Hello,

We run drone racing schools at 60 sites. We own the aircraft, our own mechanics repair them, and students crash them every day. We need a frame kit for a small racing quadcopter, 2,000 kits a year.

It flies in the 280 class, so the motor diagonal must lie between 270 and 290 mm. We already stock the rest:
- 2204 motors, 27.9 mm across, four M3 holes on a 16 x 19 mm cross, 6 N thrust each
- 147 mm propellers
- four speed controllers, 25 x 15 x 6.5 mm
- a 36 mm flight controller with holes on a 30.5 mm square
- a 20 x 32 x 7 mm receiver with two wire aerials
- XT60 plugs

Power is 11.1 V and 533 W at full throttle. The craft carries a 190 g battery and a 100 g camera. Built up without these two, it should weigh 385 g.

Beginners fly with upright thrust. Racers want the thrust up to 15 degrees forward with the body level, and must be able to change this at the field with simple hand tools. The setting must hold against 1 N m; a harder knock should cost us an adjustment, not a motor.

Changing a motor must need neither soldering nor an open body. The battery plug is pulled many times a day, with up to 50 N, and its solder joints must not feel it. The craft lands on wet grass and concrete, sometimes upside down. The aerials must stand clear of the propellers and survive that.

We can pay 70 euros a kit, without the stocked items. You make circuit boards and machine small parts. We understand that you don't lay up composites, and we won't fund any tool above 3,000 euros.

Regards,
Fleet manager

# The design

**What the craft has to lift and survive**

The payload is 290 g. With a craft of about 430 g (summed at the end) the weight is 0.72 x 9.81 = 7.1 N. Four motors give 24 N, so the ratio is 3.4 to 1, and a hover needs 1.77 N from each. The current is 533 / 11.1 = 48 A, or 12 A a motor. At 2,300 rpm/V a 2204 motor gives 9.55 / 2300 x 12 = 0.05 N m, which drives the propeller directly. Opposite corners turn the same way, so the torques cancel in hover.

Flight loads are small. Crashes, and the 1 N m on the thrust setting, size the frame.

**Arms that let the thrust lean straight forward**

The usual cross of four diagonal arms is light. But a motor turned about a diagonal arm leans sideways as much as forward. A one-piece plate with arms has no turning axis at all, and one broken arm scraps it. I run two straight tubes across the craft, one at the front and one at the rear, with a motor at each end. Turning a mount about its tube then gives pure forward tilt.

A square motor pattern at the class limit of 290 mm puts the motors 102.5 mm from the centre line. The blade tips then reach in to 29 mm, 5 mm over the edge of a 68 mm body and at the height of the battery. I take 232 mm across and 172 mm along, a diagonal of 288.8 mm. The blade circles pass 8.5 mm outside the deck's edge, and front and rear circles are 25 mm apart.

**The tilt clamp as the part that gives**

Wedges under the motors would mean undoing 16 screws for each change. Servos would add mass that I don't have. Instead each mount is two aluminium halves round the tube, drawn together by two M2.5 screws. Easing eight screws resets the craft.

At 0.14 N m over its drag each screw pulls 0.14 / (0.2 x 0.0025) = 280 N. The clamp holds 560 N x 0.013 m x 0.2 = 1.5 N m, and 1.1 N m if friction is only 0.15. On a 10 mm tube the second figure drops to 0.84 N m, which fails, so the tube is 13 mm outside. Above the limit the mount turns, which should spare the motor if the knock acts about the tube. There is no detent: the angle is set on a block under the mount's flat face. At 15 degrees the lowest blade tip is still about 27 mm above the ground.

The motor has its own four M3 screws, sunk into the upper half above the tube. They are threadlocked once and never touched for a tilt change.

The tubes are bought, roll-wrapped carbon 13 x 11 mm, 261 mm long. Full thrust acts 84.5 mm outside the side panel: 6 x 84.5 = 507 N mm on a section modulus of 105 mm³ gives 4.8 MPa. A crash loads tubes and panels far harder, and that load has yet to be worked out before release.

**A body that is also the tube clamp**

Two side panels of 5 mm acetal stand between a floor and a deck. Each panel end is bored for the tube and slit, and the M3 corner screw that holds deck and floor also closes the slit. No separate tube clamps are needed. Aluminium panels would not creep, but they weigh 1.9 times as much, about 35 g more for the pair.

The panels are 20 mm high. The tube at mid-height leaves 3.5 mm below it, just enough for a 3.4 mm battery lead. The width comes from the flight controller and a speed controller on edge at each side: 36 + 2 x 6.5 = 49 mm, in 53 mm between the panels.

A short tail panel ties the rear. Its corners are cut back so that it cannot prop the deck open while the rear clamps close.

**The floor carries the current**

A bought distribution board would be one more piece to pay for and find room for. The floor has to be a stiff sheet anyway, and we make boards, so it is a 1.6 mm FR4 board with heavy copper. All copper and pads are on the upper face, so the belly that meets wet grass is bare laminate.

Nine thread-forming screws hold the floor to the three panels. I estimate its lowest mode above 500 Hz, against 425 turns a second of an unloaded rotor; this is to be tested. They also keep the frame standing when the deck is off.

The deck is the same laminate from the same line. Carbon plate would save only a few grams, must be bought, and works against the 70 euros.

**Making 2,000 kits without large tools**

Moulded panels would need slides for the holes in their edges, in a tool over 200 mm long, which doesn't suit the 3,000 euro cap. So panels and lead guide are routed from acetal sheet, with inside corners that suit a small cutter, and the panels are then drilled on edge. The mount halves are milled from turned aluminium blanks and anodised black. Only the aerial sleeve is moulded, in a small tool. The aerial tubes are cut and bent warm.

Tubes, screws, nuts, straps, ties, connectors, nylon posts, lacquer and torque drivers are bought.

**Leads that get pulled and motors that get swapped**

The battery leads are soldered flat on the floor, run under the rear tube and through the tail panel, and rise through a guide behind the deck. A cable tie under the guide takes the pull on the plug. Without any help from the deck's edge, 50 N x 11 mm = 550 N mm acts at the line of the guide's screws. Half its tongue, 14 mm wide net of the screw holes and 3.5 mm thick, then sees 19 MPa.

Each motor's three wires make a slack loop that allows the tilt, then run along the tube under two ties. Between the ties sit 2 mm bullet connectors. To change a motor, the mechanic cuts the outer tie, unplugs three connectors, opens the clamp and undoes the motor's four screws. Spare motors must be stocked with their plugs on.

The aerials stand in soft polyethylene tubes at the deck's tail edge, in push-fit sleeves. Their last 31 mm begin about 20 mm above the propeller nuts.

**Order of assembly and service**

Dip the speed controllers in lacquer and let them dry. Solder the leads to the bare floor and lacquer the joints, then fit the flight controller and receiver, lacquered too. Stand each panel in its floor slots and screw it fast. Push the tubes through, tie the speed controllers to the panels and pass their wires out. Fit the lead guide and aerials. The deck slides back past the aerial sleeves through two open slots, so it comes off later without unthreading them. Tighten the corners and solder the plug to the battery leads. Then fit motors and mounts, and propellers last.

A broken tube draws out sideways once its mounts and ties are off and its two corner screws are eased.

**Check against the request**

- Diagonal 270 to 290 mm: met, 288.8 mm.
- Mass 385 g: missed, about 430 g. Boards 80, panels and guide 45, body screws 17, mounts with screws 75, tubes 28, motors 97, propellers and nuts 17, electronics and straps 41, wires, connectors and ties 28, lacquer 1. The metal tilt mounts are the price of the adjustment. Can you accept that, plus the weight of the two additions still to come? If not, mounts, floor and deck must become lighter by as much.
- Payload 290 g and 6 N a motor: met, 3.4 to 1 and 4.8 MPa in the tube, which bears several hundred. The battery's two straps don't reach the camera, so it has a third one in front of them. Drawn to 20 N, this presses with 40 N, and at a friction of 0.2 it holds 8 N, eight times the camera's weight; its hold in a crash is to be tested. Of its 220 mm, 47 go round the deck and 30 lie back on the strap. The other 143 reach over a camera 40 mm wide and 45 mm high. Please tell us the size of yours, as a larger one takes a longer strap.
- 11.1 V, 533 W: 48 A on a 60 A plug; board heating to be tested. There is no main fuse, because a blown one would drop the craft. So the battery leads need a tough sleeve where the conductive carbon tube could chafe them. This is missed: only 0.1 mm is free there, and a sleeve with a 0.4 mm wall makes a lead 4.2 mm thick in 3.5 mm of room. A higher tube or body would change the tube clamps, so the room and their grip have to be worked out together. Pulling the plug is the cut-off, once the flight controller has stopped the propellers on disarm or lost signal, as the hand goes in between them.
- Stocked parts: met, but for the plug, whose shell isn't held yet. Mounts and floor have the hole patterns of the motors and the flight controller. The electronics take 49 of 53 mm across, and the speed controllers 15 of 20 mm in height. The 20 mm receiver lies between the rear two, which stand 40 mm apart.
- Tilt 0 to 15 degrees with hand tools: met, with a 2 mm hex torque driver and a setting stand that we send to each site, once it is drawn. Equal angles depend on the setting block, and the clamp's grip on 0.14 N m a screw, which a plain key can't measure. The driver is set to 0.14 N m plus the measured drag of the screws. The stand is a plate 250 mm high that carries the body, with blocks of 0, 5, 10 and 15 degrees for the mounts. A driver up to about 200 mm long with its bit fits under it. Plate and blocks are open under the screws, so that the driver reaches them from below. At 15 degrees the mount's lowest edge is 16.4 - 9.75 x 0.97 - 13.6 x 0.26 = 3.4 mm above the plate, which leaves room for the block. The battery is unplugged first.
- Hold 1 N m: the mount is calculated at 1.1 to 1.5 N m. The lower figure has only 9% in hand on a guessed friction, so this isn't shown; to be tested, also with a wet tube. If it slips too soon, the clamp screws need more torque. The acetal clamps are the weak spot. I estimate 3.4 N m a tube when new, 1.5 once settled, and 2.3 lasting if the corner nuts are drawn up again after a week. That retightening is required. Two hard knocks on one tube together may still turn it. A knock straight down or along the tube doesn't turn the mount, and can still cost a motor. I see no cheap cure; can you live with that? Otherwise the mount needs a second part that gives in those directions.
- Motor change without solder or opening: met, with plugged spares.
- 50 N on the plug: the tie and guide relieve the joints on the floor, with 19 MPa in the guide, where acetal yields at about 65; grip of the tie to be tested. The two joints in the plug itself still carry the pull, so the target is missed there. The lead guide must also hold the plug's shell, with the leads slack; its stress has to be worked out anew, with the notches at its screw holes and the many pulls a day, and so has the shell's room beside the right aerial.
- Wet grass and concrete: to be tested. The belly is bare laminate, but the nose and the side windows are open, so water can reach the electronics. The power board, flight controller, speed controllers and receiver therefore get a moisture-proof lacquer, with sockets, barometer, buzzer and bind button kept clear. We lacquer the power board, all but its pads. Your mechanics do the stocked parts and the soldered joints, from a bottle that comes with the kits. They dip the speed controllers, whose sleeves are open at the ends, and keep the connectors out. The craft stands on six steel screw tips, which will mark a table.
- Aerials: clear of the blades by about 32 mm, met; upside-down landing to be tested.
- 70 euros: not costed, and nor are the sites' stands and torque drivers; we owe you both sums before release. FR4 plates, the floor as power board and routed panels serve it.
- Tools below 3,000 euros: not costed; one small mould, for which we need a quote first.

The model that follows doesn't have the sleeve on the battery leads or the hold on the plug's shell yet. Both must come before release.

design.py (build123d, millimetres) builds the pieces and their assembly, and ends with product, the parts list, where each made piece names the folder of its shop programs. Its other words: bodies: what moves as one, the first standing still; joins: how the copies of a body hold; joints: a tree, each at 0 in the pose drawn; after: joints that move first; holds_by: the pair that keeps a setting, or hand, or load; flexible: thin and springy; cables: drawn only; order: each copy with the way it comes from, and how far; show: about six seconds of the product at work; in_place: wound, tied or threaded where it sits; carries: the load of its use; yearly: how many are made in a year; spec: the ratings, loads, sizes and flows of such a product; drives: what moves each axis; tools: tool points with their payload; balances: it walks, flies, swims or balances. Part 1 of 2:

FILE: design.py
"""An H-frame racing quadcopter. x runs along the tubes, the nose points to -y, the craft's right side is at -x."""
from math import atan2, cos, degrees, pi, radians, sin, sqrt

from build123d import *


ON_FLOOR = (Align.CENTER, Align.CENTER, Align.MIN)
SIDES = (-1, 1)

# Rotor axes
MOTOR_X, TUBE_Y = 116, 86  # a diagonal of 289, with the body centred on the tubes
TILT, TILT_RANGE = 15, 34  # forward tilt in fast flight; the clamp has no stop, and just past the range's ends the propeller sweeps the ground
# Corner: side in x, side in y, the rotor's sense (1 is anticlockwise from above), the angle at which its blades stand, and how its wires reach the tube
CORNERS = {"rear right": (-1, 1, -1, 38, "over"), "front right": (-1, -1, 1, -60, "beside"), "rear left": (1, 1, 1, -36, "beside"), "front left": (1, -1, -1, 41, "over")}
TUBE_D, TUBE_BORE, TUBE_LENGTH = 13, 11, 261
TUBE_SEAT = TUBE_D + 0.05  # in the mounts and the side panels

# M3 hardware
M3, M3_PITCH, M3_CLEAR, M3_HOLE = 3, 0.5, 3.4, 3.2
NUT_AF, NUT_H, LOCK_NUT_H, LOCK_COLLAR = 5.5, 2.4, 4, (5.2, 4.4)
BUTTON_D, BUTTON_H = 5.7, 1.65
SUNK_D, SUNK_H = 6.72, 1.86
BODY_SCREW, SHORT_SCREW, MOTOR_SCREW = 28, 14, 6
MOUTH = 0.3  # lead-in of a screw's hole or a small seat

# Thread-forming screws in the acetal panels
TAPPING_D, TAPPING_L, TAPPING_HEAD, TAPPING_TIP = 2.2, 9.5, (4.2, 1.8), (0.4, 1.8)
TAPPING_CLEAR, TAPPING_SINK, PILOT_D, PILOT_DEPTH = 2.5, (4.5, 1.9), 1.7, 8.5

# Deck and floor
PLATE_L, PLATE_W, PLATE_T, PLATE_R = 206, 68, 1.6, 6
PANEL_X, END_Y, TAIL_X = 29, 96, 16.5
SMALL_HOLE = 3
NOSE_HOLES = [(TAIL_X, -END_Y), (4.5, -END_Y), (5.5, -87)]
DECK_HOLES = [(TAIL_X, -77), (PANEL_X, -71.5), (PANEL_X, -44), (TAIL_X, 0), (TAIL_X, 21), (PANEL_X, 21), (10.5, 80), (PANEL_X, 80), (5.5, 87), (0, END_Y)]
STRAP_X, STRAP_YS, STRAP_SLOT = 21, (-21.5, 53, -63.5), (17, 3)  # two straps for the battery, and the camera's in front of them
CROSS_SLOTS = [(-76, 20, 3), (-32.5, 14, 6)]  # y, length, width
HATCH_Y, HATCH, HATCH_R = 35, (15, 14), 1.5

# Side and tail panels
PANEL_L, PANEL_H, PANEL_T = 202, 20, 5
SLIT, LEAD_IN = 3, 0.4
WINDOW, WINDOW_YS = (18, 9.5), (25.5, 55)
VENT, VENT_Y = (6, 2.2), 40.5
WIRE_SLOT, WIRE_SLOT_Y = (9, 5), 71.5
ARCH_L, ARCH_H = 22, 4
LAND_W = 6  # stands in the upper arch and bears the deck under the waist screw
FLOOR_SCREW_YS = (14, 66.5)  # with these the floor's lowest mode is over 500 Hz, above the rotors' 425 turns a second unloaded
TIE_Y, TIE_NOTCH = 54.5, (4, 1.2)
CUTTER_R = 1.1  # inside corners of the panels
TAIL_PLAY = 0.5  # to each side panel
TAIL_W = 2 * (PANEL_X - TAIL_PLAY) - PANEL_T
TAIL_RELIEF = (6, 1.2)  # off each corner, so that deck and floor can follow the rear clamps as they close
LEAD_NOTCH_X, LEAD_NOTCH, AERIAL_NOTCH = 10.75, (4.5, 5), (3, 6.5)  # ways for the battery and aerial leads through the tail panel

# Tabs that locate the panels in the floor: each runs on from the wall of a notch, and its root is round on the other side
TAB_H, TAB_PLAY, TAB_END_PLAY, TAB_SLOT_R = 1.5, 0.1, 0.25, 0.5
SIDE_TAB, TAIL_TAB = (TIE_Y - TIE_NOTCH[0] / 2, 6), (LEAD_NOTCH_X - LEAD_NOTCH[0] / 2, 3.5)  # outer flank, length

# Heights; the craft stands on the tips of its body screws, which pass their lock nuts by a turn and a half
FLOOR_Z = BODY_SCREW - PANEL_H - 2 * PLATE_T
BAY_Z = FLOOR_Z + PLATE_T
TUBE_Z = BAY_Z + PANEL_H / 2
DECK_Z = BAY_Z + PANEL_H
TOP_Z = DECK_Z + PLATE_T

# Motor mounts, about the tube's centre
MOUNT_D, HALF_H, MOUNT_GAP, MOUNT_EDGE = 28, 9, 1.5, 0.4
MOUNT_TOP = MOUNT_GAP / 2 + HALF_H
CROSS_ALONG, CROSS_ACROSS = 16, 19  # the motor's 16 x 19 cross of M3 holes
SUNK_Z, SUNK_SEAT = TUBE_D / 2 + 0.5, 6.8
CLAMP_D, CLAMP_PITCH, CLAMP_SCREW, CAP_D, CAP_H = 2.5, 0.45, 14, 4.5, 2.5  # two M2.5 screws draw the clamp shut and leave the motor's own screws alone
CLAMP_R, CLAMP_ANGLE, CLAMP_CLEAR, COUNTERBORE = 10.6, -55, 2.9, 5
RELIEF_D, RELIEF_H = 8.5, 1.5  # room for the end of the motor's shaft and its circlip
AIR_D, AIR_R = 5.5, 10.2  # air holes under two of the motor's windows

# 2204 outrunner, from its mounting face
MOTOR_D, MOTOR_H = 27.9, 16.7
BASE_H, BASE_FLOOR, BASE_CHAMFER, BASE_WALL = 5, 3.5, 1.2, 1.2
BASE_WINDOW, WINDOW_ROOT = (7.5, 4), 6.5
BOSS_D, BOSS_H, BOSS_SHOULDER, BOSS_STEP = 10, 12, 11.4, 6.8
SHAFT_D, SHAFT_ENDS, GROOVE_D = 3, (-1.1, 16), 2.3
BEARING_D, BEARING_H, BEARING_SPLIT, BEARING_ZS = 8, 3, 4.6, (0.5, 9)
WASHER_D, WASHER_T, CLIP_D, CLIP_T = 4.4, 0.5, 6, 0.6
STATOR_D, STATOR_H, STATOR_Z, YOKE_D = 22, 4, 6.5, 12.4
TEETH, TOOTH_W, SHOE_W, SHOE_T = 12, 1.6, 4.4, 0.7
COIL_SPAN, COIL_W, COIL_H = (6.4, 10), (3.2, 4.8), 7.4
LEAD_ANGLE, LEAD_R, LEAD_Z = 45, 10.5, 2.4
SHRINK_RUNS, SHRINK_R, SHRINK_DROOP, SHRINK_WALL = (2.5, 4), 6, 20, 0.4  # the sleeve that carries the three phase wires out and down, clear of the bell
POLES, MAGNET_ARC, MAGNET_T, MAGNET_H, AIR_GAP = 14, 20, 1.6, 5, 0.25
RING_Z, RING_H = 5.3, 6.7
RING_BORE = STATOR_D + 2 * (AIR_GAP + MAGNET_T)
CAP_Z = RING_Z + RING_H
CAP_RIM, CAP_ROOF, SEAT_D = 14.8, 13.6, 12
VENTS, VENT_ARC, VENT_ROOT, VENT_SILL = 5, 32, 6.4, 12.9
STUD_D, STUD_H, STUD_THREAD, STUD_PITCH = 5, 12.5, 7.5, 0.8

# Propeller of the 6 x 3 inch size, 147 over its tips
HUB_D, HUB_H, HUB_FOOT, HUB_TAPER_H, PROP_PITCH, ROOT_TWIST = 13, 6.5, 11.5, 5, 76, 32
BLADE = [(4.5, 8, 1.9), (12, 10.5, 1.8), (22, 14, 1.7), (33, 16, 1.5), (45, 15.5, 1.3), (57, 13, 1.1), (66, 10, 0.9), (71, 7.5, 0.7), (73.5, 4, 0.5)]  # radius, chord, thickness
BLADE_Z, BLADE_AXIS, CAMBER = 4.8, 0.42, 0.04
SPINNER_D, SPINNER_H, SPINNER_HEX, SPINNER_FOOT, SPINNER_THREAD = 9.4, 11.4, 11, 1.6, 7

# Straps, in the deck's top face
STRAP_W, STRAP_T, FLAP_T = 15, 1.2, 1.8
STRAP_ARCHES = ([(-21, 9), (-17.5, 16), (-10.5, 21), (-1.5, 22.5), (9, 20.5), (20, 16), (28, 12)],
                [(-21, 11), (-17, 20), (-10, 25), (-1, 26.5), (9, 24.5), (18, 20), (26.5, 13.5)])
BUCKLE_FOOT, BUCKLE_SPAN, BUCKLE_ANGLES, BUCKLE_BAR, BUCKLE_CHEEK = (22, 3.2), 10, (46, 60, 46), 2.2, (4, 2)

# Aerials
AERIAL_X, AERIAL_Y = 7, 99.5
AERIAL_D, AERIAL_WALL, AERIAL_FOOT, AERIAL_R, AERIAL_LEAN, AERIAL_TOP, AERIAL_SPLAY = 3, 0.6, 6, 12, 33, 80, 28
SLEEVE_D, SLEEVE_H, SLEEVE_SEAT, SLEEVE_EDGE = 6, 7.5, 5, 0.4
SLEEVE_HOLE, SLEEVE_GRIP, SPIGOT_H, SLEEVE_BORE, SLEEVE_FUNNEL = 4.5, 0.1, 3.4, 1.8, 3  # the soft sleeve is pushed into the lead guide
AERIAL_GRIP = 0.1  # the soft tube is pushed into its sleeve and pulls out by hand
SLEEVE_SLOT, SLEEVE_SLOT_R = SLEEVE_D + 0.2, 1  # open to the tail, so that the deck slides on and off past the aerials

# Battery lead
LEAD_D, LEAD_PITCH = 3.4, 5.5  # 14 AWG
GUIDE_Y, GUIDE_HEAD, GUIDE_H, GUIDE_HOLE = 107, (13, 7), 6, 4
TONGUE_W, TONGUE_T, TONGUE_NOSE, GUIDE_PLAY = 39, 3.5, 4, 0.1
PLUG, PLUG_PINS, PIN_D, PLUG_WALL, PLUG_DEPTH, PLUG_KEY = (15.5, 8, 16), 7.2, 3.5, 0.9, 8, 2.6  # XT60
PLUG_GRIP = (10, 0.6, 4.5)
PLUG_AT, PLUG_LEAN = (-TAIL_X, 96.5, TOP_Z + 19), 18

# Cable ties and wires
TIE_W, TIE_T, TIE_HEAD = 2.5, 0.8, (4.2, 4.2, 3)
WIRE_D, WIRE_PITCH, SIGNAL_D, SIGNAL_PITCH, COAX_D = 1.6, 1.75, 0.8, 1, 1.1
WIRE_ANGLES = (7, -7, -21)  # where the three phase wires lie round the tube
WIRE_R = (TUBE_D + WIRE_D) / 2 + 0.05
INNER_TIE_X, OUTER_TIE = 42, {"over": 27, "beside": 20}
# The slack loop at a motor, which lets its mount tilt and passes inboard of the bell or below it: place, heading, and the way in which its three wires lie side by side
WIRE_LOOPS = {"over": [((23, -14, 9.5), (0.8, 0.5, 0.3), (0.5, -0.6, -0.6)), ((22.5, 2, 14), (-0.6, 0.7, -0.4), (0.8, 0.4, -0.4)), ((19, 8.5, 5), (0.2, 0.1, -1), (0.8, -0.5, 0.2))],
              "beside": [((18.5, 22, 10), (0.3, 0.9, -0.1), (0.7, -0.6, -0.4)), ((15.5, 21.5, -3.5), (-0.3, -1, 0.1), (0.2, -0.1, 0.9)), ((13.5, 15.5, -1.5), (-0.4, -0.9, 0.3), (-0.1, 0.3, 0.9))]}

# 2 mm gold bullet connectors; they hang in their wires between the two ties of an arm, staggered so that their bare rings cannot meet
BULLET_X, BULLET_R, BULLET_STAGGER, BULLET_ANGLES = 67, 8.6, 3, (18, -7, -32)
BULLET_D, BULLET_SLEEVE_D, BULLET_RING = 2.6, 3.2, 0.9
BULLET_PLUG_L, BULLET_SOCKET_L, BULLET_NECK = 6, 11, 2
BULLET_PIN, BULLET_CUP = (2, 7), 3
BULLET_SLIT, BULLET_GRIP = (0.3, 6.5), 0.06  # the pin is slit, and its two prongs spring against the socket

# Electronics
VOLTS, MOTOR_AMPS, ESC_AMPS, BATTERY_AMPS = 11.1, 12, 20, 60
ESC, ESC_Y, ESC_R, ESC_SKIN, ESC_BOARD = (25, 15, 6.5), 50, 2, 0.3, 1.2
ESC_X = PANEL_X - PANEL_T / 2 - ESC[2] / 2
PHASE_PITCH, FEED_Z, FEED_OFFSET, SIGNAL_Z = 3.4, -3, 1.7, 4.5
FC_SIZE, FC_PITCH, FC_T, FC_POST = 36, 30.5, 1.6, 7  # 30.5 mm stack pattern
FC_Y = -WINDOW_YS[0]  # its USB socket faces a side window
FC_Z = BAY_Z + FC_POST
SOCKET, SOCKET_PITCH = (5, 4.25, 2.9), 5.5  # JST-SH header of three poles
JST_BODY, JST_NOSE = (4, 2, 2.8), (4, 3, 1.8)  # its plug
JST_GRIP = 0.06
SPACER_D = 5
RX, RX_Y, TAPE_T = (20, 32, 7), 44, 1
BATTERY_PADS, BATTERY_PAD_Y = {"plus": -9.5, "minus": -20.5}, 70
FEED_PADS, FEED_PAD_YS = {"plus": 11, "minus": 19.5}, {-1: -1, 1: 8}  # for the front and the rear speed controllers
SENSE_PADS, SENSE_PAD_Y = {"plus": -2, "minus": 2}, -57


def both(points):
    """The points and their twins across the centre line."""
    return sorted({(s * x, y) for x, y in points for s in SIDES})


def polar(r, angle):
    return r * cos(radians(angle)), r * sin(radians(angle))


BODY_SCREWS = both([(PANEL_X, -END_Y), (PANEL_X, END_Y), (TAIL_X, END_Y)])
WAIST_SCREWS = both([(PANEL_X, 0)])
FLOOR_SCREWS = [*both([(PANEL_X, s * y) for y in FLOOR_SCREW_YS for s in SIDES]), (0, END_Y)]
FC_SCREWS = both([(FC_PITCH / 2, FC_Y + s * FC_PITCH / 2) for s in SIDES])
MOTOR_HOLES = both([(CROSS_ALONG / 2, 0), *[(0, s * CROSS_ACROSS / 2) for s in SIDES]])
# In the upper half of a mount (1), and in the lower, which is turned over (-1)
CLAMP_HOLES = {half: [polar(s * CLAMP_R, half * CLAMP_ANGLE) for s in SIDES] for half in SIDES}
AIR_HOLES = {half: [polar(s * AIR_R, half * LEAD_ANGLE) for s in SIDES] for half in SIDES}
# The power board's wire pads, in pairs
WIRE_PADS = {"battery": {pole: (x, BATTERY_PAD_Y) for pole, x in BATTERY_PADS.items()},
             **{name: {pole: (sx * x, FEED_PAD_YS[sy]) for pole, x in FEED_PADS.items()} for name, (sx, sy, *_) in CORNERS.items()},
             "sense": {pole: (x, SENSE_PAD_Y) for pole, x in SENSE_PADS.items()}}


# ---------------------------------------------------------------- body

def corners(part, points):
    """The edge through a flat piece's thickness at each point."""
    return [part.edges().filter_by(Axis.Z).sort_by_distance((x, y, 0))[0] for x, y in points]


def tabs(flank, length):
    """A pair of tabs under a panel's lower edge, their tips chamfered."""
    with BuildSketch() as pair:
        with Locations(*both([(flank - length / 2, -PANEL_H / 2)])):
            Rectangle(length, TAB_H, align=(Align.CENTER, Align.MAX))
        chamfer(pair.vertices().group_by(Axis.Y)[0], MOUTH)
    return pair.sketch


def tab_slots(flank, length):
    """The slots for a pair of tabs along x, with room for their round roots."""
    start, end = flank - length - CUTTER_R - TAB_END_PLAY, flank + TAB_END_PLAY
    with BuildSketch() as pair:
        with Locations(*both([((start + end) / 2, 0)])):
            RectangleRounded(end - start, PANEL_T + 2 * TAB_PLAY, TAB_SLOT_R)
    return pair.sketch


def make_deck():
    with BuildPart() as deck:
        with BuildSketch():
            RectangleRounded(PLATE_W, PLATE_L, PLATE_R)
            with Locations(*both([(STRAP_X, y) for y in STRAP_YS])):
                SlotOverall(*STRAP_SLOT, rotation=90, mode=Mode.SUBTRACT)
            for y, length, width in CROSS_SLOTS:
                with Locations((0, y)):
                    SlotOverall(length, width, mode=Mode.SUBTRACT)
            with Locations((0, HATCH_Y)):
                RectangleRounded(*HATCH, HATCH_R, mode=Mode.SUBTRACT)
            with Locations(*both([(AERIAL_X, PLATE_L / 2)])):
                SlotCenterToCenter(PLATE_L - 2 * AERIAL_Y, SLEEVE_SLOT, rotation=90, mode=Mode.SUBTRACT)
        extrude(amount=PLATE_T)
        fillet(corners(deck, both([(AERIAL_X + s * SLEEVE_SLOT / 2, PLATE_L / 2) for s in SIDES])), SLEEVE_SLOT_R)
        with Locations(*BODY_SCREWS, *WAIST_SCREWS):
            Hole(M3_CLEAR / 2)
        with Locations(*both(NOSE_HOLES + DECK_HOLES)):
            Hole(SMALL_HOLE / 2)
    return deck.part


def make_power_board():
    """The floor. All its copper and pads lie on its upper face, so the belly that it lands on is bare laminate"""
    with BuildPart() as board:
        with BuildSketch():
            RectangleRounded(PLATE_W, PLATE_L, PLATE_R)
            with Locations(*both([(PANEL_X, 0)])):
                add(tab_slots(*SIDE_TAB), rotation=90, mode=Mode.SUBTRACT)
            with Locations((0, END_Y)):
                add(tab_slots(*TAIL_TAB), mode=Mode.SUBTRACT)
        extrude(amount=PLATE_T)
        with Locations(*BODY_SCREWS, *FC_SCREWS):
            Hole(M3_CLEAR / 2)
        with Locations(*FLOOR_SCREWS):
            Hole(TAPPING_CLEAR / 2)
        with Locations(*both(NOSE_HOLES)):
            Hole(SMALL_HOLE / 2)
    return board.part


def on_edge(height, xs):
    """Places on a flat panel's upper or lower edge, each facing out of it."""
    return [Pos(x, height, PANEL_T / 2) * Rot(-90 if height > 0 else 90, 0, 0) for x in xs]


def make_side_panel():
    """Lies flat: x along the craft, y up. Each end is a slit clamp that its corner screw draws onto the tube."""
    top = PANEL_H / 2
    with BuildPart() as panel:
        with BuildSketch():
            Rectangle(PANEL_L, PANEL_H)
            with Locations(*[(0, s * top) for s in SIDES]):
                SlotOverall(ARCH_L, 2 * ARCH_H, mode=Mode.SUBTRACT)
            with GridLocations(2 * TIE_Y, PANEL_H, 2, 2):
                RectangleRounded(TIE_NOTCH[0], 2 * TIE_NOTCH[1], CUTTER_R, mode=Mode.SUBTRACT)
            Rectangle(LAND_W, top, align=(Align.CENTER, Align.MIN))
            add(tabs(*SIDE_TAB))
            with Locations(*both([((TUBE_Y + PANEL_L / 2) / 2, 0)])):
                Rectangle(PANEL_L / 2 - TUBE_Y, SLIT, mode=Mode.SUBTRACT)
            with Locations(*both([(y, 0) for y in WINDOW_YS])):
                SlotOverall(*WINDOW, mode=Mode.SUBTRACT)
            with Locations(*both([(VENT_Y, 0)])):
                SlotOverall(*VENT, mode=Mode.SUBTRACT)
            with Locations(*both([(WIRE_SLOT_Y, 0)])):
                SlotOverall(*WIRE_SLOT, rotation=90, mode=Mode.SUBTRACT)
        extrude(amount=PANEL_T)
        fillet(corners(panel, both([(LAND_W / 2, top - ARCH_H), (SIDE_TAB[0] - SIDE_TAB[1], -top)])), CUTTER_R)
        with Locations(*[(s * TUBE_Y, 0, PANEL_T) for s in SIDES]):
            CounterSinkHole(TUBE_SEAT / 2, TUBE_SEAT / 2 + LEAD_IN, counter_sink_angle=90)
        with Locations(*on_edge(top, (-END_Y, END_Y))):
            CounterSinkHole(M3_HOLE / 2, M3_HOLE / 2 + MOUTH, counter_sink_angle=90)
        with Locations(*on_edge(top, (0,))):
            CounterSinkHole(M3 / 2, M3_HOLE / 2 + MOUTH, counter_sink_angle=90)
        with Locations(*on_edge(-top, [s * y for y in FLOOR_SCREW_YS for s in SIDES])):
            Hole(PILOT_D / 2, PILOT_DEPTH)
    return panel.part


TAIL_SEAT = PANEL_H / 2 - TONGUE_T


def make_tail_panel():
    """Lies flat: x across the craft, y up. It straddles the battery leads, the aerial leads lie in its upper notches, and the lead guide lies between its ears"""
    with BuildPart() as panel:
        with BuildSketch():
            with Locations((0, -TAIL_RELIEF[1] / 2)):
                Rectangle(TAIL_W, PANEL_H - TAIL_RELIEF[1])
            with Locations((0, PANEL_H / 2)):
                RectangleRounded(TONGUE_W + 2 * (GUIDE_PLAY + CUTTER_R), 2 * TONGUE_T, CUTTER_R, mode=Mode.SUBTRACT)
            with Locations(*both([(AERIAL_X, TAIL_SEAT)])):
                SlotOverall(2 * AERIAL_NOTCH[1], AERIAL_NOTCH[0], rotation=90, mode=Mode.SUBTRACT)
            with Locations(*both([(LEAD_NOTCH_X, -PANEL_H / 2)])):
                SlotOverall(2 * LEAD_NOTCH[1], LEAD_NOTCH[0], rotation=90, mode=Mode.SUBTRACT)
            with Locations(*both([(TAIL_W / 2, -PANEL_H / 2)])):
                RectangleRounded(2 * TAIL_RELIEF[0], 2 * LEAD_NOTCH[1], LEAD_NOTCH[0] / 2, mode=Mode.SUBTRACT)
            add(tabs(*TAIL_TAB))
        extrude(amount=PANEL_T)
        fillet(corners(panel, both([(TAIL_TAB[0] - TAIL_TAB[1], -PANEL_H / 2)])), CUTTER_R)
        with Locations(*on_edge(TAIL_SEAT, (-TAIL_X, TAIL_X))):
            CounterSinkHole(M3_HOLE / 2, M3_HOLE / 2 + MOUTH, counter_sink_angle=90)
        with Locations(*on_edge(TAIL_SEAT, (0,))):
            Hole(PILOT_D / 2)
    return panel.part


# In the lead guide, from its screw
GUIDE_STEP = GUIDE_Y - END_Y - GUIDE_HEAD[1] / 2
GUIDE_LEADS = [(-TAIL_X + s * LEAD_PITCH / 2, GUIDE_Y - END_Y) for s in SIDES]
GUIDE_SLEEVES = both([(AERIAL_X, AERIAL_Y - END_Y)])


def make_lead_guide():
    """Its head stands just behind the deck's edge and carries the two battery leads.
    Its tongue is screwed onto the tail panel, with its shoulders behind that panel's ears, and carries the aerial sleeves"""
    half, wing, inner = TONGUE_W / 2, TAIL_X + GUIDE_HEAD[0] / 2, TAIL_X - GUIDE_HEAD[0] / 2
    shoulder, edge, end = PANEL_T / 2 + GUIDE_PLAY, PLATE_L / 2 - END_Y, GUIDE_STEP + GUIDE_HEAD[1]
    with BuildPart() as guide:
        with BuildSketch() as outline:
            Polygon((half, -TONGUE_NOSE), (half, shoulder), (wing, shoulder), (wing, edge), (-inner, edge), (-inner, end),
                    (-wing, end), (-wing, shoulder), (-half, shoulder), (-half, -TONGUE_NOSE), align=None)
            fillet(outline.vertices(), CUTTER_R)
        extrude(amount=GUIDE_H)
        with Locations((0, GUIDE_STEP, TONGUE_T)):
            Box(PLATE_W, GUIDE_STEP + TONGUE_NOSE, GUIDE_H, align=(Align.CENTER, Align.MAX, Align.MIN), mode=Mode.SUBTRACT)
        with Locations((0, 0, TONGUE_T)):
            CounterBoreHole(TAPPING_CLEAR / 2, TAPPING_SINK[0] / 2, TAPPING_SINK[1])
            with Locations(*both([(TAIL_X, 0)])):
                CounterSinkHole(M3_HOLE / 2, M3_HOLE / 2 + MOUTH, counter_sink_angle=90)
            with Locations(*GUIDE_SLEEVES):
                Hole(SLEEVE_HOLE / 2)
        with Locations(*GUIDE_LEADS):
            Hole(GUIDE_HOLE / 2)
    return guide.part


def make_tube():
    with BuildPart() as tube:
        with BuildSketch(Plane.YZ):
            Circle(TUBE_D / 2)
            Circle(TUBE_BORE / 2, mode=Mode.SUBTRACT)
        extrude(amount=TUBE_LENGTH / 2, both=True)
        chamfer(tube.edges().filter_by(GeomType.CIRCLE).sort_by(SortBy.RADIUS)[-2:], LEAD_IN)
    return tube.part


def mount_half(which):
    """What both halves share. The origin is the tube's centre, the tube runs along x, and the half lies above it."""
    with BuildPart() as half:
        with Locations((0, 0, MOUNT_GAP / 2)):
            Cylinder(MOUNT_D / 2, HALF_H, align=ON_FLOOR)
        chamfer(half.edges().filter_by(GeomType.CIRCLE), MOUNT_EDGE)
        Cylinder(TUBE_SEAT / 2, 2 * MOUNT_D, rotation=(0, 90, 0), mode=Mode.SUBTRACT)
        with Locations(*AIR_HOLES[which]):
            Hole(AIR_D / 2)
    return half.part


def make_upper_mount():
    with BuildPart() as half:
        add(mount_half(1))
        with Locations((0, 0, MOUNT_TOP)):
            Hole(RELIEF_D / 2, RELIEF_H)
        with Locations(*CLAMP_HOLES[1]):
            Hole(CLAMP_D / 2)
        with Locations(*MOTOR_HOLES):
            Hole(M3_CLEAR / 2)
            Cylinder(SUNK_SEAT / 2, SUNK_Z, align=ON_FLOOR, mode=Mode.SUBTRACT)
        with Locations(*[(x, y, SUNK_Z) for x, y in MOTOR_HOLES]):
            Cone(SUNK_SEAT / 2, 0, SUNK_SEAT / 2, align=ON_FLOOR, mode=Mode.SUBTRACT)
    return half.part


def make_lower_mount():
    with BuildPart() as half:
        add(mount_half(-1))
        Hole(RELIEF_D / 2)
        with Locations(*[(x, y, MOUNT_TOP) for x, y in CLAMP_HOLES[-1]]):
            CounterBoreHole(CLAMP_CLEAR / 2, COUNTERBORE / 2, CAP_H)
    return half.part


def make_aerial_sleeve():
    """Its shoulder stands on the lead guide at z = 0, and a funnel in its spigot finds the aerial lead."""
    with BuildPart() as sleeve:
        Cylinder(SLEEVE_D / 2, SLEEVE_H, align=ON_FLOOR)
        with Locations((0, 0, -SPIGOT_H)):
            Cylinder((SLEEVE_HOLE + SLEEVE_GRIP) / 2, SPIGOT_H, align=ON_FLOOR)
        rims = sleeve.edges().filter_by(GeomType.CIRCLE).sort_by(Axis.Z)
        chamfer([rims[0], rims[-1]], SLEEVE_EDGE)
        with Locations(Pos(0, 0, -SPIGOT_H) * Rot(180, 0, 0)):
            CounterSinkHole(SLEEVE_BORE / 2, SLEEVE_FUNNEL / 2, counter_sink_angle=90)
        with Locations((0, 0, SLEEVE_H)):
            CounterSinkHole((AERIAL_D - AERIAL_GRIP) / 2, AERIAL_D / 2 + MOUTH, SLEEVE_SEAT, 90)
    return sleeve.part


def make_aerial_tube():
    """Rises along z, then leans toward +y. It is soft enough to spring back from a landing upside down."""
    with BuildPart() as tube:
        with BuildLine(Plane.YZ) as path:
            foot = Line((0, 0), (0, AERIAL_FOOT))
            knee = JernArc((0, AERIAL_FOOT), (0, 1), AERIAL_R, -AERIAL_LEAN)
            PolarLine(knee @ 1, AERIAL_TOP, 90 - AERIAL_LEAN)
        with BuildSketch():
            Circle(AERIAL_D / 2)
            Circle(AERIAL_D / 2 - AERIAL_WALL, mode=Mode.SUBTRACT)
        sweep(path=path.wire())
    return tube.part


# ---------------------------------------------------------------- motor and propeller

def ring(outer, inner, height):
    with BuildPart() as part:
        Cylinder(outer / 2, height, align=ON_FLOOR)
        Hole(inner / 2)
    return part.part


def make_motor_base():
    r = MOTOR_D / 2
    with BuildPart() as base:
        with BuildSketch(Plane.XZ):
            Polygon((0, 0), (r - BASE_CHAMFER, 0), (r, BASE_CHAMFER), (r, BASE_H), (r - BASE_WALL, BASE_H), (r - BASE_WALL, BASE_FLOOR),
                    (BOSS_SHOULDER / 2, BASE_FLOOR), (BOSS_SHOULDER / 2, STATOR_Z), (BOSS_D / 2, STATOR_Z), (BOSS_D / 2, BOSS_H), (0, BOSS_H), align=None)
        revolve(axis=Axis.Z)
        Hole(BOSS_STEP / 2)
        Cylinder(BEARING_D / 2, BEARING_ZS[0] + BEARING_H, align=ON_FLOOR, mode=Mode.SUBTRACT)
        with Locations((0, 0, BOSS_H)):
            Hole(BEARING_D / 2, BEARING_H)
        with PolarLocations(WINDOW_ROOT, 4, LEAD_ANGLE):
            Box(r, *BASE_WINDOW, align=(Align.MIN, Align.CENTER, Align.MIN), mode=Mode.SUBTRACT)
        with Locations(*MOTOR_HOLES):
            Hole(M3 / 2)
    return base.part


def make_stator():
    with BuildPart() as stator:
        with BuildSketch(Plane.XY.offset(STATOR_Z)):
            Circle(YOKE_D / 2)
            with PolarLocations(0, TEETH, LEAD_ANGLE):
                Rectangle(STATOR_D / 2, TOOTH_W, align=(Align.MIN, Align.CENTER))
            with PolarLocations(STATOR_D / 2 - SHOE_T, TEETH, LEAD_ANGLE):
                Rectangle(SHOE_T, SHOE_W, align=(Align.MIN, Align.CENTER))
            Circle(STATOR_D / 2, mode=Mode.INTERSECT)
            Circle(BOSS_D / 2, mode=Mode.SUBTRACT)
        extrude(amount=STATOR_H)
    return stator.part


def make_winding():
    """Twelve coils, the ring of jumpers under them, and the joint to the three phase wires."""
    middle = STATOR_Z + STATOR_H / 2
    with BuildPart() as coil:
        for x, width in zip(COIL_SPAN, COIL_W):
            with BuildSketch(Plane.YZ.offset(x)):
                with Locations((0, middle)):
                    RectangleRounded(width, COIL_H, 1.4)
        loft()
        with Locations((0, 0, middle)):
            Box(STATOR_D, TOOTH_W, STATOR_H, mode=Mode.SUBTRACT)
    with BuildPart() as winding:
        with Locations((0, 0, BASE_WINDOW[1] + 0.2)):
            add(ring(2 * COIL_SPAN[0] + 3, 2 * COIL_SPAN[0] + 0.6, 1.2))
        with PolarLocations(0, TEETH, LEAD_ANGLE):
            add(coil.part)
        with Locations(Rot(0, 0, LEAD_ANGLE) * Pos(LEAD_R, 0, LEAD_Z - WIRE_D / 2)):
            Box(3.3, 3.4 * WIRE_PITCH, 3.1, align=(Align.MAX, Align.CENTER, Align.MIN))
    return winding.part


def shrink_path():
    """The middle phase wire's way out of the motor, in the xz plane."""
    with BuildLine(Plane.XZ) as path:
        run = Line((LEAD_R, LEAD_Z), (LEAD_R + SHRINK_RUNS[0], LEAD_Z))
        knee = JernArc(run @ 1, (1, 0), SHRINK_R, -SHRINK_DROOP)
        PolarLine(knee @ 1, SHRINK_RUNS[1], -SHRINK_DROOP)
    return path.wire()


def make_lead_sleeve():
    with BuildPart() as sleeve:
        with BuildSketch(Plane.YZ.offset(LEAD_R)):
            with Locations((0, LEAD_Z)):
                SlotCenterToCenter(2 * WIRE_PITCH, WIRE_PITCH + 2 * SHRINK_WALL)
                SlotCenterToCenter(2 * WIRE_PITCH, WIRE_PITCH, mode=Mode.SUBTRACT)
        sweep(path=shrink_path())
    return sleeve.part


def make_bell_ring():
    return ring(MOTOR_D, RING_BORE, RING_H)


def make_magnet():
    with BuildPart() as magnet:
        with BuildSketch(Plane.XZ):
            with Locations((RING_BORE / 2, STATOR_Z + STATOR_H / 2)):
                Rectangle(MAGNET_T, MAGNET_H, align=(Align.MAX, Align.CENTER))
        revolve(axis=Axis.Z, revolution_arc=MAGNET_ARC)
    return magnet.part


def make_bell_cap():
    """The vented cap with the M5 propeller stud."""
    r, top = MOTOR_D / 2, MOTOR_H + STUD_H
    with BuildPart() as cap:
        with BuildSketch(Plane.XZ):
            Polygon((0, BOSS_H), (WASHER_D / 2, BOSS_H), (WASHER_D / 2 + 1.5, CAP_ROOF), (RING_BORE / 2 - 1, CAP_ROOF), (RING_BORE / 2, CAP_Z + 0.3), (RING_BORE / 2, CAP_Z),
                    (r - 0.2, CAP_Z), (r, CAP_Z + 0.2), (r, CAP_RIM), (SEAT_D / 2, MOTOR_H - 0.4), (SEAT_D / 2, MOTOR_H),
                    (STUD_D / 2, MOTOR_H), (STUD_D / 2, top - 0.5), (STUD_D / 2 - 0.5, top), (0, top), align=None)
        revolve(axis=Axis.Z)
        Cylinder(SHAFT_D / 2, SHAFT_ENDS[1], align=ON_FLOOR, mode=Mode.SUBTRACT)
        with BuildSketch(Plane.XY.offset(VENT_SILL)):
            with PolarLocations(0, VENTS):
                Polygon(*[polar(radius, s * VENT_ARC / 2) for radius, s in ((VENT_ROOT, -1), (r + 2, -1), (r + 2, 1), (VENT_ROOT, 1))], align=None)
        extrude(amount=MOTOR_H, mode=Mode.SUBTRACT)
    return cap.part


def make_shaft():
    with BuildPart() as shaft:
        with Locations((0, 0, SHAFT_ENDS[0])):
            Cylinder(SHAFT_D / 2, SHAFT_ENDS[1] - SHAFT_ENDS[0], align=ON_FLOOR)
        with Locations((0, 0, -CLIP_T)):
            add(ring(CLIP_D, GROOVE_D, CLIP_T), mode=Mode.SUBTRACT)
    return shaft.part


def make_circlip():
    with BuildPart() as clip:
        add(ring(CLIP_D, GROOVE_D, CLIP_T))
        Box(CLIP_D, 0.85 * GROOVE_D, CLIP_T, align=(Align.MIN, Align.CENTER, Align.MIN), mode=Mode.SUBTRACT)
    return clip.part


def aerofoil(radius, chord, thickness, hand):
    """Lower and upper line of a blade section, from the leading edge; hand is 1 for a blade that runs anticlockwise."""
    twist = radians(min(degrees(atan2(PROP_PITCH, 2 * pi * radius)), ROOT_TWIST))
    lines = []
    for side in SIDES:
        line = []
        for t in (0, 0.03, 0.12, 0.3, 0.55, 0.8, 1):
            along = (BLADE_AXIS - t) * chord
            across = 4 * CAMBER * chord * t * (1 - t) + side * (1.25 * thickness * sqrt(t) * (1 - t) + 0.12 * t)
            line.append((hand * (along * cos(twist) - across * sin(twist)), BLADE_Z - thickness / 2 + along * sin(twist) + across * cos(twist)))
        lines.append(line)
    return lines


def propeller(hand):
    with BuildPart() as blade:
        for row in BLADE:
            lower, upper = aerofoil(*row, hand)
            with BuildSketch(Plane.YZ.offset(row[0])):
                with BuildLine():
                    Spline(*upper)
                    Line(upper[-1], lower[-1])
                    Spline(*lower[::-1])
                make_face()
        loft()
    with BuildPart() as prop:
        with BuildSketch(Plane.XZ):
            Polygon((0, 0), (HUB_FOOT / 2, 0), (HUB_D / 2, HUB_TAPER_H), (HUB_D / 2, HUB_H), (0, HUB_H), align=None)
        revolve(axis=Axis.Z)
        with PolarLocations(0, 2):
            add(blade.part)
        Hole(STUD_D / 2 + 0.025)
    return prop.part


def make_propeller_ccw():
    return propeller(1)


def make_propeller_cw():
    return propeller(-1)


def make_spinner_nut():
    r = SPINNER_D / 2
    with BuildPart() as nut:
        with BuildSketch(Plane.XZ):
            with BuildLine():
                Polyline((0, SPINNER_H), (0, 0), (r, 0), (r, SPINNER_FOOT))
                Spline((r, SPINNER_FOOT), (0.85 * r, 0.55 * SPINNER_H), (0.45 * r, 0.9 * SPINNER_H), (0, SPINNER_H), tangents=((0, 1), (-1, 0)))
            make_face()
        revolve(axis=Axis.Z)
        with BuildSketch():
            RegularPolygon(SPINNER_HEX / 2, 6, major_radius=False)
        extrude(amount=SPINNER_FOOT)
        Cylinder(STUD_D / 2, SPINNER_THREAD, align=ON_FLOOR, mode=Mode.SUBTRACT)
    return nut.part


# ---------------------------------------------------------------- straps, ties and plug

def strap_flap(inner):
    """The free end, which lies back on the strap's arch and has a round tip."""
    points = [inner @ (k / 8) + (inner % (k / 8)).rotate(Axis.Z, 90) * STRAP_T for k in range(1, 9)]
    with BuildPart() as flap:
        with BuildSketch(Plane.XZ):
            with BuildLine():
                Spline(*points)
            trace(line_width=FLAP_T)
        extrude(amount=STRAP_W / 2, both=True)
        with BuildSketch(Plane.YZ):
            with Locations((0, points[0].Y + (STRAP_W + FLAP_T) / 2)):
                Rectangle(2 * STRAP_W, STRAP_W, align=(Align.CENTER, Align.MAX))
                Circle((STRAP_W + FLAP_T / 2) / 2, mode=Mode.SUBTRACT)
        extrude(amount=-PLATE_W / 2, mode=Mode.SUBTRACT)
    return flap.part


def strap(arch, buckle_angle):
    """From the buckle's lower bar under the deck, over the battery's or the camera's place, round the upper bar and back onto itself; hook and loop are one band"""
    under = -PLATE_T - STRAP_T / 2
    bars = [Vector(BUCKLE_FOOT), Vector(BUCKLE_FOOT) + Vector(polar(BUCKLE_SPAN, buckle_angle))]
    with BuildPart() as band:
        with BuildSketch(Plane.XZ):
            with BuildLine():
                run = FilletPolyline((STRAP_X, BUCKLE_FOOT[1] - 0.6), (STRAP_X, under), (-STRAP_X, under), (-STRAP_X, 1), radius=STRAP_T)
                inner = Spline(run @ 1, *arch, tangents=((0, 1), (1, -0.8)))
            trace(line_width=STRAP_T)
            with Locations(bars[0]):
                Circle(BUCKLE_BAR / 2 + STRAP_T)
            with Locations(bars[1]):
                Circle(BUCKLE_BAR / 2 + FLAP_T)
        extrude(amount=STRAP_W / 2, both=True)
        add(strap_flap(inner))
        with BuildSketch(Plane.XZ):
            with Locations(*bars):
                Circle(BUCKLE_BAR / 2)
        extrude(amount=STRAP_W, both=True, mode=Mode.SUBTRACT)
    return band.part


def make_front_strap():
    return strap(STRAP_ARCHES[0], BUCKLE_ANGLES[0])


def make_rear_strap():
    return strap(STRAP_ARCHES[1], BUCKLE_ANGLES[1])


def make_buckle():
    with BuildPart() as buckle:
        for s in SIDES:
            with BuildSketch(Plane.XZ.offset(s * (STRAP_W / 2 + 0.3))):
                SlotCenterPoint((BUCKLE_SPAN / 2, 0), (0, 0), BUCKLE_CHEEK[0])
            extrude(amount=s * BUCKLE_CHEEK[1])
        with BuildSketch(Plane.XZ):
            with Locations((0, 0), (BUCKLE_SPAN, 0)):
                Circle(BUCKLE_BAR / 2)
        extrude(amount=STRAP_W / 2 + 1, both=True)
    return buckle.part


def tube_tie(head_angle):
    """Round a tube along x and the three wires on its +y side, with its head on one of them."""
    first, _, last = WIRE_ANGLES
    bulge = WIRE_R + WIRE_D / 2 + 0.1
    run_out = degrees(atan2(sqrt(bulge ** 2 - (TUBE_D / 2) ** 2), TUBE_D / 2))
    with BuildPart() as tie:
        for grow, mode in ((TIE_T, Mode.ADD), (0, Mode.SUBTRACT)):
            with BuildSketch(Plane.YZ):
                with BuildLine():
                    over = CenterArc((0, 0), bulge + grow, last - 6, first - last + 12)
                    rest = CenterArc((0, 0), TUBE_D / 2 + grow, first + 6 + run_out, 360 - (first - last + 12) - 2 * run_out)
                    Line(over @ 1, rest @ 0)
                    Line(rest @ 1, over @ 0)
                make_face()
            extrude(amount=TIE_W / 2, both=True, mode=mode)
        with Locations(Rot(head_angle - 90, 0, 0) * Pos(0, 0, bulge + 0.05)):
            Box(*TIE_HEAD, align=ON_FLOOR)
    return tie.part


def make_front_tie():
    return tube_tie(WIRE_ANGLES[1])


def make_rear_tie():
    return tube_tie(WIRE_ANGLES[2])


def make_controller_tie():
    """Round a side panel and the speed controller behind it; the panel's outer face is x = 0."""
    wide, notch = PANEL_T + ESC[2], PANEL_H / 2 - TIE_NOTCH[1]
    upper = [(0, notch), (-PANEL_T, notch), (-PANEL_T - ESC_R, ESC[1] / 2), (-wide, ESC[1] / 2)]
    with BuildPart() as tie:
        with BuildSketch(Plane.XZ):
            held = Polygon(*upper, *[(x, -z) for x, z in upper[::-1]], align=None)
            offset(amount=TIE_T)
            add(held, mode=Mode.SUBTRACT)
        extrude(amount=TIE_W / 2, both=True)
        with Locations(Pos(-wide, 0, 0) * Rot(0, -90, 0)):
            Box(*TIE_HEAD, align=ON_FLOOR)
    return tie.part


def make_lead_tie():
    """Round both battery leads, under their guide: it takes a pull on the plug off the solder joints"""
    with BuildPart() as tie:
        with BuildSketch():
            SlotCenterToCenter(LEAD_PITCH, LEAD_D + 2 * TIE_T)
            SlotCenterToCenter(LEAD_PITCH, LEAD_D, mode=Mode.SUBTRACT)
        extrude(amount=TIE_W / 2, both=True)
        with Locations(Pos(0, LEAD_D / 2, 0) * Rot(-90, 0, 0)):
            Box(*TIE_HEAD, align=ON_FLOOR)
    return tie.part


def make_battery_plug():
    """XT60 shell; its bevelled end keys the poles."""
    with BuildPart() as plug:
        with BuildSketch() as outline:
            Rectangle(*PLUG[:2])
            chamfer(outline.vertices().group_by(Axis.X)[0], PLUG_KEY)
            fillet(outline.vertices().group_by(Axis.X)[-1], PLUG_WALL + 0.1)
        extrude(amount=PLUG[2])
        with BuildSketch(Plane.XY.offset(PLUG[2])):
            add(outline.sketch)
            offset(amount=-PLUG_WALL)
        extrude(amount=-PLUG_DEPTH, mode=Mode.SUBTRACT)
        with Locations(*both([(PLUG_PINS / 2, 0)])):
            Hole(PIN_D / 2)
        with Locations(*[(PLUG_KEY / 3, s * PLUG[1] / 2, PLUG_GRIP[2] / 2 + 1) for s in SIDES]):
            Box(*PLUG_GRIP, mode=Mode.SUBTRACT)
    return plug.part


def make_plug_pin():
    with BuildPart() as pin:
        Cylinder(PIN_D / 2, PLUG[2] - 1, align=ON_FLOOR)
        fillet(pin.edges().sort_by(Axis.Z)[-1], 1)
    return pin.part


def make_bullet_plug():
    """On a motor's wire. Its shoulder is at z = 0, and its pin points along z."""
    with BuildPart() as plug:
        Cylinder(BULLET_PIN[0] / 2, BULLET_PIN[1], align=ON_FLOOR)
        chamfer(plug.edges().sort_by(Axis.Z)[-1], LEAD_IN)
        with Locations((0, 0, BULLET_PIN[1])):
            Box(BULLET_D, *BULLET_SLIT, align=(Align.CENTER, Align.CENTER, Align.MAX), mode=Mode.SUBTRACT)
        with Locations((0, 0, -BULLET_PLUG_L)):
            Cylinder(BULLET_D / 2, BULLET_PLUG_L, align=ON_FLOOR)
            Cylinder(WIRE_D / 2, BULLET_CUP, align=ON_FLOOR, mode=Mode.SUBTRACT)
    return plug.part


def make_bullet_socket():
    """On a speed controller's wire. Its mouth is at z = 0."""
    with BuildPart() as socket:
        Cylinder(BULLET_D / 2, BULLET_SOCKET_L, align=ON_FLOOR)
        Cylinder((BULLET_PIN[0] - BULLET_GRIP) / 2, BULLET_PIN[1] + 0.5, align=ON_FLOOR, mode=Mode.SUBTRACT)
        with Locations((0, 0, BULLET_SOCKET_L)):
            Hole(WIRE_D / 2, BULLET_CUP)
    return socket.part


def bullet_sleeve(start, end):
    """Shrunk over a connector from start to end along z, and on down onto its wire."""
    neck = end + (BULLET_NECK if end > start else -BULLET_NECK)
    with BuildPart() as sleeve:
        with BuildSketch(Plane.XZ):
            Polygon((BULLET_D / 2, start), (BULLET_SLEEVE_D / 2, start), (BULLET_SLEEVE_D / 2, end), ((WIRE_PITCH + BULLET_SLEEVE_D - BULLET_D) / 2, neck),
                    (WIRE_PITCH / 2, neck), (BULLET_D / 2, end), align=None)
        revolve(axis=Axis.Z)
    return sleeve.part


def make_bullet_plug_sleeve():
    return bullet_sleeve(-BULLET_RING, -BULLET_PLUG_L)


def make_bullet_socket_sleeve():
    return bullet_sleeve(0, BULLET_SOCKET_L)


# ---------------------------------------------------------------- electronics

def make_speed_controller():
    """The board stands in the xy plane, with its phase pads at +x and its supply and signal pads at -x; only its large parts are drawn"""
    room = ESC[2] - 2 * ESC_SKIN
    with BuildPart() as esc:
        Box(ESC[0], ESC[1] - 2, ESC_BOARD)
        with Locations((3.5, 0)):
            with GridLocations(6, 4, 2, 3):
                Box(5, 3.2, room / 2, align=ON_FLOOR)  # six power transistors
        with Locations((-4.5, 2)):
            Box(5, 5, 1.6, align=ON_FLOOR)  # processor
        with Locations((3.5, 0)):
            with GridLocations(6, 7, 2, 2):
                Box(4.5, 3.5, room / 2, align=(Align.CENTER, Align.CENTER, Align.MAX))  # capacitors and 5 V regulator
        with Locations(*[(ESC[0] / 2, k * PHASE_PITCH) for k in (-1, 0, 1)], (-ESC[0] / 2 + 2.5, SIGNAL_Z)):
            Box(2.5, 2.6, 3, align=(Align.MAX, Align.CENTER, Align.CENTER))
        with Locations((-ESC[0] / 2, FEED_Z)):
            Box(3.5, 3, 2 * FEED_OFFSET + WIRE_D, align=(Align.MIN, Align.CENTER, Align.CENTER))
    return esc.part


def make_controller_sleeve():
    with BuildPart() as sleeve:
        with BuildSketch(Plane.YZ):
            RectangleRounded(*ESC[1:], ESC_R)
            offset(amount=-ESC_SKIN, mode=Mode.SUBTRACT)
        extrude(amount=ESC[0] / 2, both=True)
    return sleeve.part


# Mouths of the flight controller's sockets: front right, rear right, rear left and front left on top, the receiver's underneath, and the battery sense in front
FC_SOCKETS = [*[Pos((k - 1.5) * SOCKET_PITCH, FC_SIZE / 2, FC_T + SOCKET[2] / 2) for k in range(4)], Pos(0, FC_SIZE / 2, -SOCKET[2] / 2) * Rot(0, 180, 0),
              Pos(0, -FC_SIZE / 2, FC_T + SOCKET[2] / 2) * Rot(0, 0, 180)]


def make_flight_controller():
    """Only its large parts and its sockets are drawn"""
    with BuildPart() as fc:
        with BuildSketch():
            RectangleRounded(FC_SIZE, FC_SIZE, 2.5)
        extrude(amount=FC_T)
        with GridLocations(FC_PITCH, FC_PITCH, 2, 2):
            Hole(M3_HOLE / 2)
        for x, y, size in ((-3, 5, (7, 7, 1.4)), (0, -4, (4, 4, 0.9)), (-7, -7, (5, 3, 1)), (7, 7, (5, 3.2, 1.2))):  # processor, gyro, barometer, crystal
            with Locations((x, y, FC_T)):
                Box(*size, align=ON_FLOOR)
        with Locations((10, -3, FC_T)):
            Cylinder(4.5, 4.5, align=ON_FLOOR)  # buzzer
        with Locations((-FC_SIZE / 2, 0, FC_T + 1.3)):
            Box(5.5, 7.5, 2.6, align=(Align.MIN, Align.CENTER, Align.CENTER))  # micro-USB B socket
            Box(4.5, 6.9, 1.85, align=(Align.MIN, Align.CENTER, Align.CENTER), mode=Mode.SUBTRACT)
        with Locations(*FC_SOCKETS):
            Box(*SOCKET, align=(Align.CENTER, Align.MAX, Align.CENTER))
            add(plug_nose(JST_GRIP), mode=Mode.SUBTRACT)
    return fc.part


def plug_nose(under=0):
    """The keyed part of a signal plug that enters its socket, toward -y."""
    width, length, height = JST_NOSE
    with BuildPart() as nose:
        with Locations((0, -length / 2)):
            Box(width - under, length, height)
            with Locations((width / 4, 0, height / 2)):
                Box(0.6, length, 0.4)
    return nose.part


def make_signal_plug():
    with BuildPart() as plug:
        Box(*JST_BODY, align=(Align.CENTER, Align.MIN, Align.CENTER))
        add(plug_nose())
    return plug.part


def make_receiver():
    with BuildPart() as rx:
        Box(*RX, align=ON_FLOOR)
        fillet(rx.edges().filter_by(Axis.Z), 1.5)
        with Locations((0, HATCH_Y - RX_Y, RX[2])):
            Cylinder(1.5, 0.8, align=ON_FLOOR)  # bind button, under the deck's hatch
        with Locations(RX_SOCKET):
            add(plug_nose(JST_GRIP), mode=Mode.SUBTRACT)
    return rx.part


RX_SOCKET = Pos(0, -RX[1] / 2, RX[2] / 2) * Rot(0, 0, 180)


def make_foam_tape():
    with BuildPart() as tape:
        Box(RX[0] - 2, RX[1] - 2, TAPE_T, align=ON_FLOOR)
    return tape.part


# ---------------------------------------------------------------- screws and nuts

def key_socket(af, top, depth):
    with BuildPart() as socket:
        with BuildSketch(Plane.XY.offset(top)):
            RegularPolygon(af / 2, 6, major_radius=False)
        extrude(amount=-depth)
    return socket.part


def button_screw(length):
    with BuildPart() as screw:
        with BuildSketch(Plane.XZ):
            with BuildLine():
                Polyline((1.3, BUTTON_H), (0, BUTTON_H), (0, -length), (M3 / 2, -length), (M3 / 2, 0), (BUTTON_D / 2, 0), (BUTTON_D / 2, 0.35))
                RadiusArc((BUTTON_D / 2, 0.35), (1.3, BUTTON_H), -3.2)
            make_face()
        revolve(axis=Axis.Z)
        add(key_socket(2, BUTTON_H, 1.1), mode=Mode.SUBTRACT)
    return screw.part


def make_clamp_screw():
    with BuildPart() as screw:
        Cylinder(CAP_D / 2, CAP_H, align=ON_FLOOR)
        Cylinder(CLAMP_D / 2, CLAMP_SCREW, align=(Align.CENTER, Align.CENTER, Align.MAX))
        add(key_socket(2, CAP_H, 1.2), mode=Mode.SUBTRACT)
    return screw.part


def make_tapping_screw():
    r, high = TAPPING_HEAD[0] / 2, TAPPING_HEAD[1]
    with BuildPart() as screw:
        with BuildSketch(Plane.XZ):
            Polygon((0, high), (0, -TAPPING_L), (TAPPING_TIP[0] / 2, -TAPPING_L), (TAPPING_D / 2, TAPPING_TIP[1] - TAPPING_L), (TAPPING_D / 2, 0),
                    (r, 0), (r, 0.6 * high), (0.7 * r, high), align=None)
        revolve(axis=Axis.Z)
        with Locations(*[Pos(0, 0, high) * Rot(0, 0, angle) for angle in (0, 90)]):
            Box(r, 0.5, high, mode=Mode.SUBTRACT)
    return screw.part


def make_motor_screw():
    with BuildPart() as screw:
        with BuildSketch(Plane.XZ):
            Polygon((0, 0), (0, -MOTOR_SCREW), (M3 / 2, -MOTOR_SCREW), (M3 / 2, -SUNK_H), (SUNK_D / 2, 0), align=None)
        revolve(axis=Axis.Z)
        add(key_socket(2, 0, 1.1), mode=Mode.SUBTRACT)
    return screw.part


def make_nut():
    with BuildPart() as nut:
        with BuildSketch():
            RegularPolygon(NUT_AF / 2, 6, major_radius=False)
        extrude(amount=NUT_H)
        Hole(M3 / 2)
    return nut.part

def make_lock_nut():
    with BuildPart() as nut:
        add(make_nut())
        with Locations((0, 0, NUT_H)):
            Cone(LOCK_COLLAR[0] / 2, LOCK_COLLAR[1] / 2, LOCK_NUT_H - NUT_H, align=ON_FLOOR)
        Hole(M3 / 2)
    return nut.part


# ---------------------------------------------------------------- places

FLIP = Rot(180, 0, 0)
MOUNTS = [Pos(sx * MOTOR_X, sy * TUBE_Y, TUBE_Z) * Rot(0, 0, 90 + 90 * sx) for sx, sy, *_ in CORNERS.values()]
MOTORS = [mount * Pos(0, 0, MOUNT_TOP) for mount in MOUNTS]
ROTORS = [Pos(sx * MOTOR_X, sy * TUBE_Y, TUBE_Z + MOUNT_TOP) * Rot(0, 0, angle) for sx, sy, _, angle, _ in CORNERS.values()]
CLOCKWISE = [rotor for rotor, corner in zip(ROTORS, CORNERS.values()) if corner[2] < 0]
ANTICLOCKWISE = [rotor for rotor, corner in zip(ROTORS, CORNERS.values()) if corner[2] > 0]
CONTROLLERS = [Location(Plane((sx * ESC_X, sy * ESC_Y, TUBE_Z), x_dir=(0, sy, 0), z_dir=(sy, 0, 0))) for sx, sy, *_ in CORNERS.values()]
FRONT_TIES, REAR_TIES = [[Pos(sx * x, sy * TUBE_Y, TUBE_Z) * Rot(0, 0, 90 + 90 * sy) for sx, sy, *_, way in CORNERS.values() if sy == end
                          for x in (MOTOR_X - OUTER_TIE[way], INNER_TIE_X)] for end in SIDES]
CONTROLLER_TIES = [Pos(sx * (PANEL_X + PANEL_T / 2), sy * TIE_Y, TUBE_Z) * Rot(0, 0, 90 - 90 * sx) for sx, sy, *_ in CORNERS.values()]
BULLET_LIES = [polar(BULLET_R, angle) for angle in BULLET_ANGLES]
BULLETS = [Pos(sx * (BULLET_X + (1 - k) * BULLET_STAGGER), sy * (TUBE_Y - v), TUBE_Z + w) * Rot(0, -90 * sx, 0) for sx, sy, *_ in CORNERS.values() for k, (v, w) in enumerate(BULLET_LIES)]
AERIALS = [Pos(s * AERIAL_X, AERIAL_Y, DECK_Z + SLEEVE_H - SLEEVE_SEAT) * Rot(0, 0, -s * AERIAL_SPLAY) for s in SIDES]
KNEES = [aerial * Pos(0, AERIAL_R, AERIAL_FOOT) * Rot(-AERIAL_LEAN, 0, 0) * Pos(0, -AERIAL_R, 0) for aerial in AERIALS]
GUIDE_Z = DECK_Z - TONGUE_T
LEAD_TIE_Z = GUIDE_Z - TIE_HEAD[1] / 2
PLUG_PLACE = Pos(*PLUG_AT) * Rot(PLUG_LEAN, 0, 0)
FC_PLACE, RX_PLACE = Pos(0, FC_Y, FC_Z), Pos(0, RX_Y, BAY_Z + TAPE_T)
SIGNAL_PLUGS = [*[FC_PLACE * socket for socket in FC_SOCKETS], RX_PLACE * RX_SOCKET]

if __name__ == "__main__":
    side_panel, tube, upper_mount, lower_mount = make_side_panel(), make_tube(), make_upper_mount(), make_lower_mount()
    motor_base, stator, winding, bell_ring, bell_cap = make_motor_base(), make_stator(), make_winding(), make_bell_ring(), make_bell_cap()
    magnet, shaft, washer, circlip = make_magnet(), make_shaft(), ring(WASHER_D, SHAFT_D, WASHER_T), make_circlip()
    outer_ring, inner_ring = ring(BEARING_D, BEARING_SPLIT + 0.1, BEARING_H), ring(BEARING_SPLIT, SHAFT_D, BEARING_H)
    propeller_cw, propeller_ccw, spinner_nut = make_propeller_cw(), make_propeller_ccw(), make_spinner_nut()
    buckle, front_strap, front_tie, rear_tie, controller_tie = make_buckle(), make_front_strap(), make_front_tie(), make_rear_tie(), make_controller_tie()
    aerial_sleeve, aerial_tube, plug_pin, lead_plug = make_aerial_sleeve(), make_aerial_tube(), make_plug_pin(), make_signal_plug()
    speed_controller, controller_sleeve = make_speed_controller(), make_controller_sleeve()
    body_screw, short_screw, clamp_screw, motor_screw = button_screw(BODY_SCREW), button_screw(SHORT_SCREW), make_clamp_screw(), make_motor_screw()
    tapping_screw, lock_nut, nut, post = make_tapping_screw(), make_lock_nut(), make_nut(), ring(SPACER_D, M3_HOLE, FC_POST)
    lead_sleeve, bullet_plug, bullet_socket = make_lead_sleeve(), make_bullet_plug(), make_bullet_socket()
    plug_sleeve, socket_sleeve = make_bullet_plug_sleeve(), make_bullet_socket_sleeve()
    assembly = Compound(children=[
        Pos(0, 0, FLOOR_Z) * make_power_board(),  # Power board-1
        Pos(0, 0, DECK_Z) * make_deck(),  # Deck-1
        *[Pos(s * PANEL_X + PANEL_T / 2, 0, TUBE_Z) * Rot(0, 0, 180) * Location(Plane.YZ) * side_panel for s in SIDES],  # Side panel
        Pos(0, END_Y + PANEL_T / 2, TUBE_Z) * Location(Plane.XZ) * make_tail_panel(),  # Tail panel-1
        *[Pos(x, y, FLOOR_Z) * FLIP * tapping_screw for x, y in FLOOR_SCREWS],  # Floor screw
        Pos(0, END_Y, GUIDE_Z) * make_lead_guide(),  # Lead guide-1
        Pos(0, END_Y, DECK_Z - TAPPING_SINK[1]) * tapping_screw,  # Guide screw-1
        Pos(-TAIL_X, GUIDE_Y, LEAD_TIE_Z) * make_lead_tie(),  # Lead tie-1
        *[Pos(0, s * TUBE_Y, TUBE_Z) * tube for s in SIDES],  # Tube
        *[Pos(x, y, TOP_Z) * body_screw for x, y in BODY_SCREWS],  # Body screw
        *[Pos(x, y, FLOOR_Z) * FLIP * lock_nut for x, y in BODY_SCREWS],  # Body nut
        *[Pos(x, y, TOP_Z) * short_screw for x, y in WAIST_SCREWS],  # Waist screw
        *[mount * upper_mount for mount in MOUNTS],  # Upper mount
        *[mount * FLIP * lower_mount for mount in MOUNTS],  # Lower mount
        *[mount * FLIP * Pos(x, y, MOUNT_TOP - CAP_H) * clamp_screw for mount in MOUNTS for x, y in CLAMP_HOLES[-1]],  # Clamp screw
        *[mount * Pos(x, y, SUNK_Z + (SUNK_SEAT - SUNK_D) / 2) * FLIP * motor_screw for mount in MOUNTS for x, y in MOTOR_HOLES],  # Motor screw
        *[motor * motor_base for motor in MOTORS],  # Motor base
        *[motor * stator for motor in MOTORS],  # Stator
        *[motor * winding for motor in MOTORS],  # Winding
        *[motor * Rot(0, 0, LEAD_ANGLE) * lead_sleeve for motor in MOTORS],  # Lead sleeve
        *[motor * Pos(0, 0, z) * outer_ring for motor in MOTORS for z in BEARING_ZS],  # Bearing outer ring
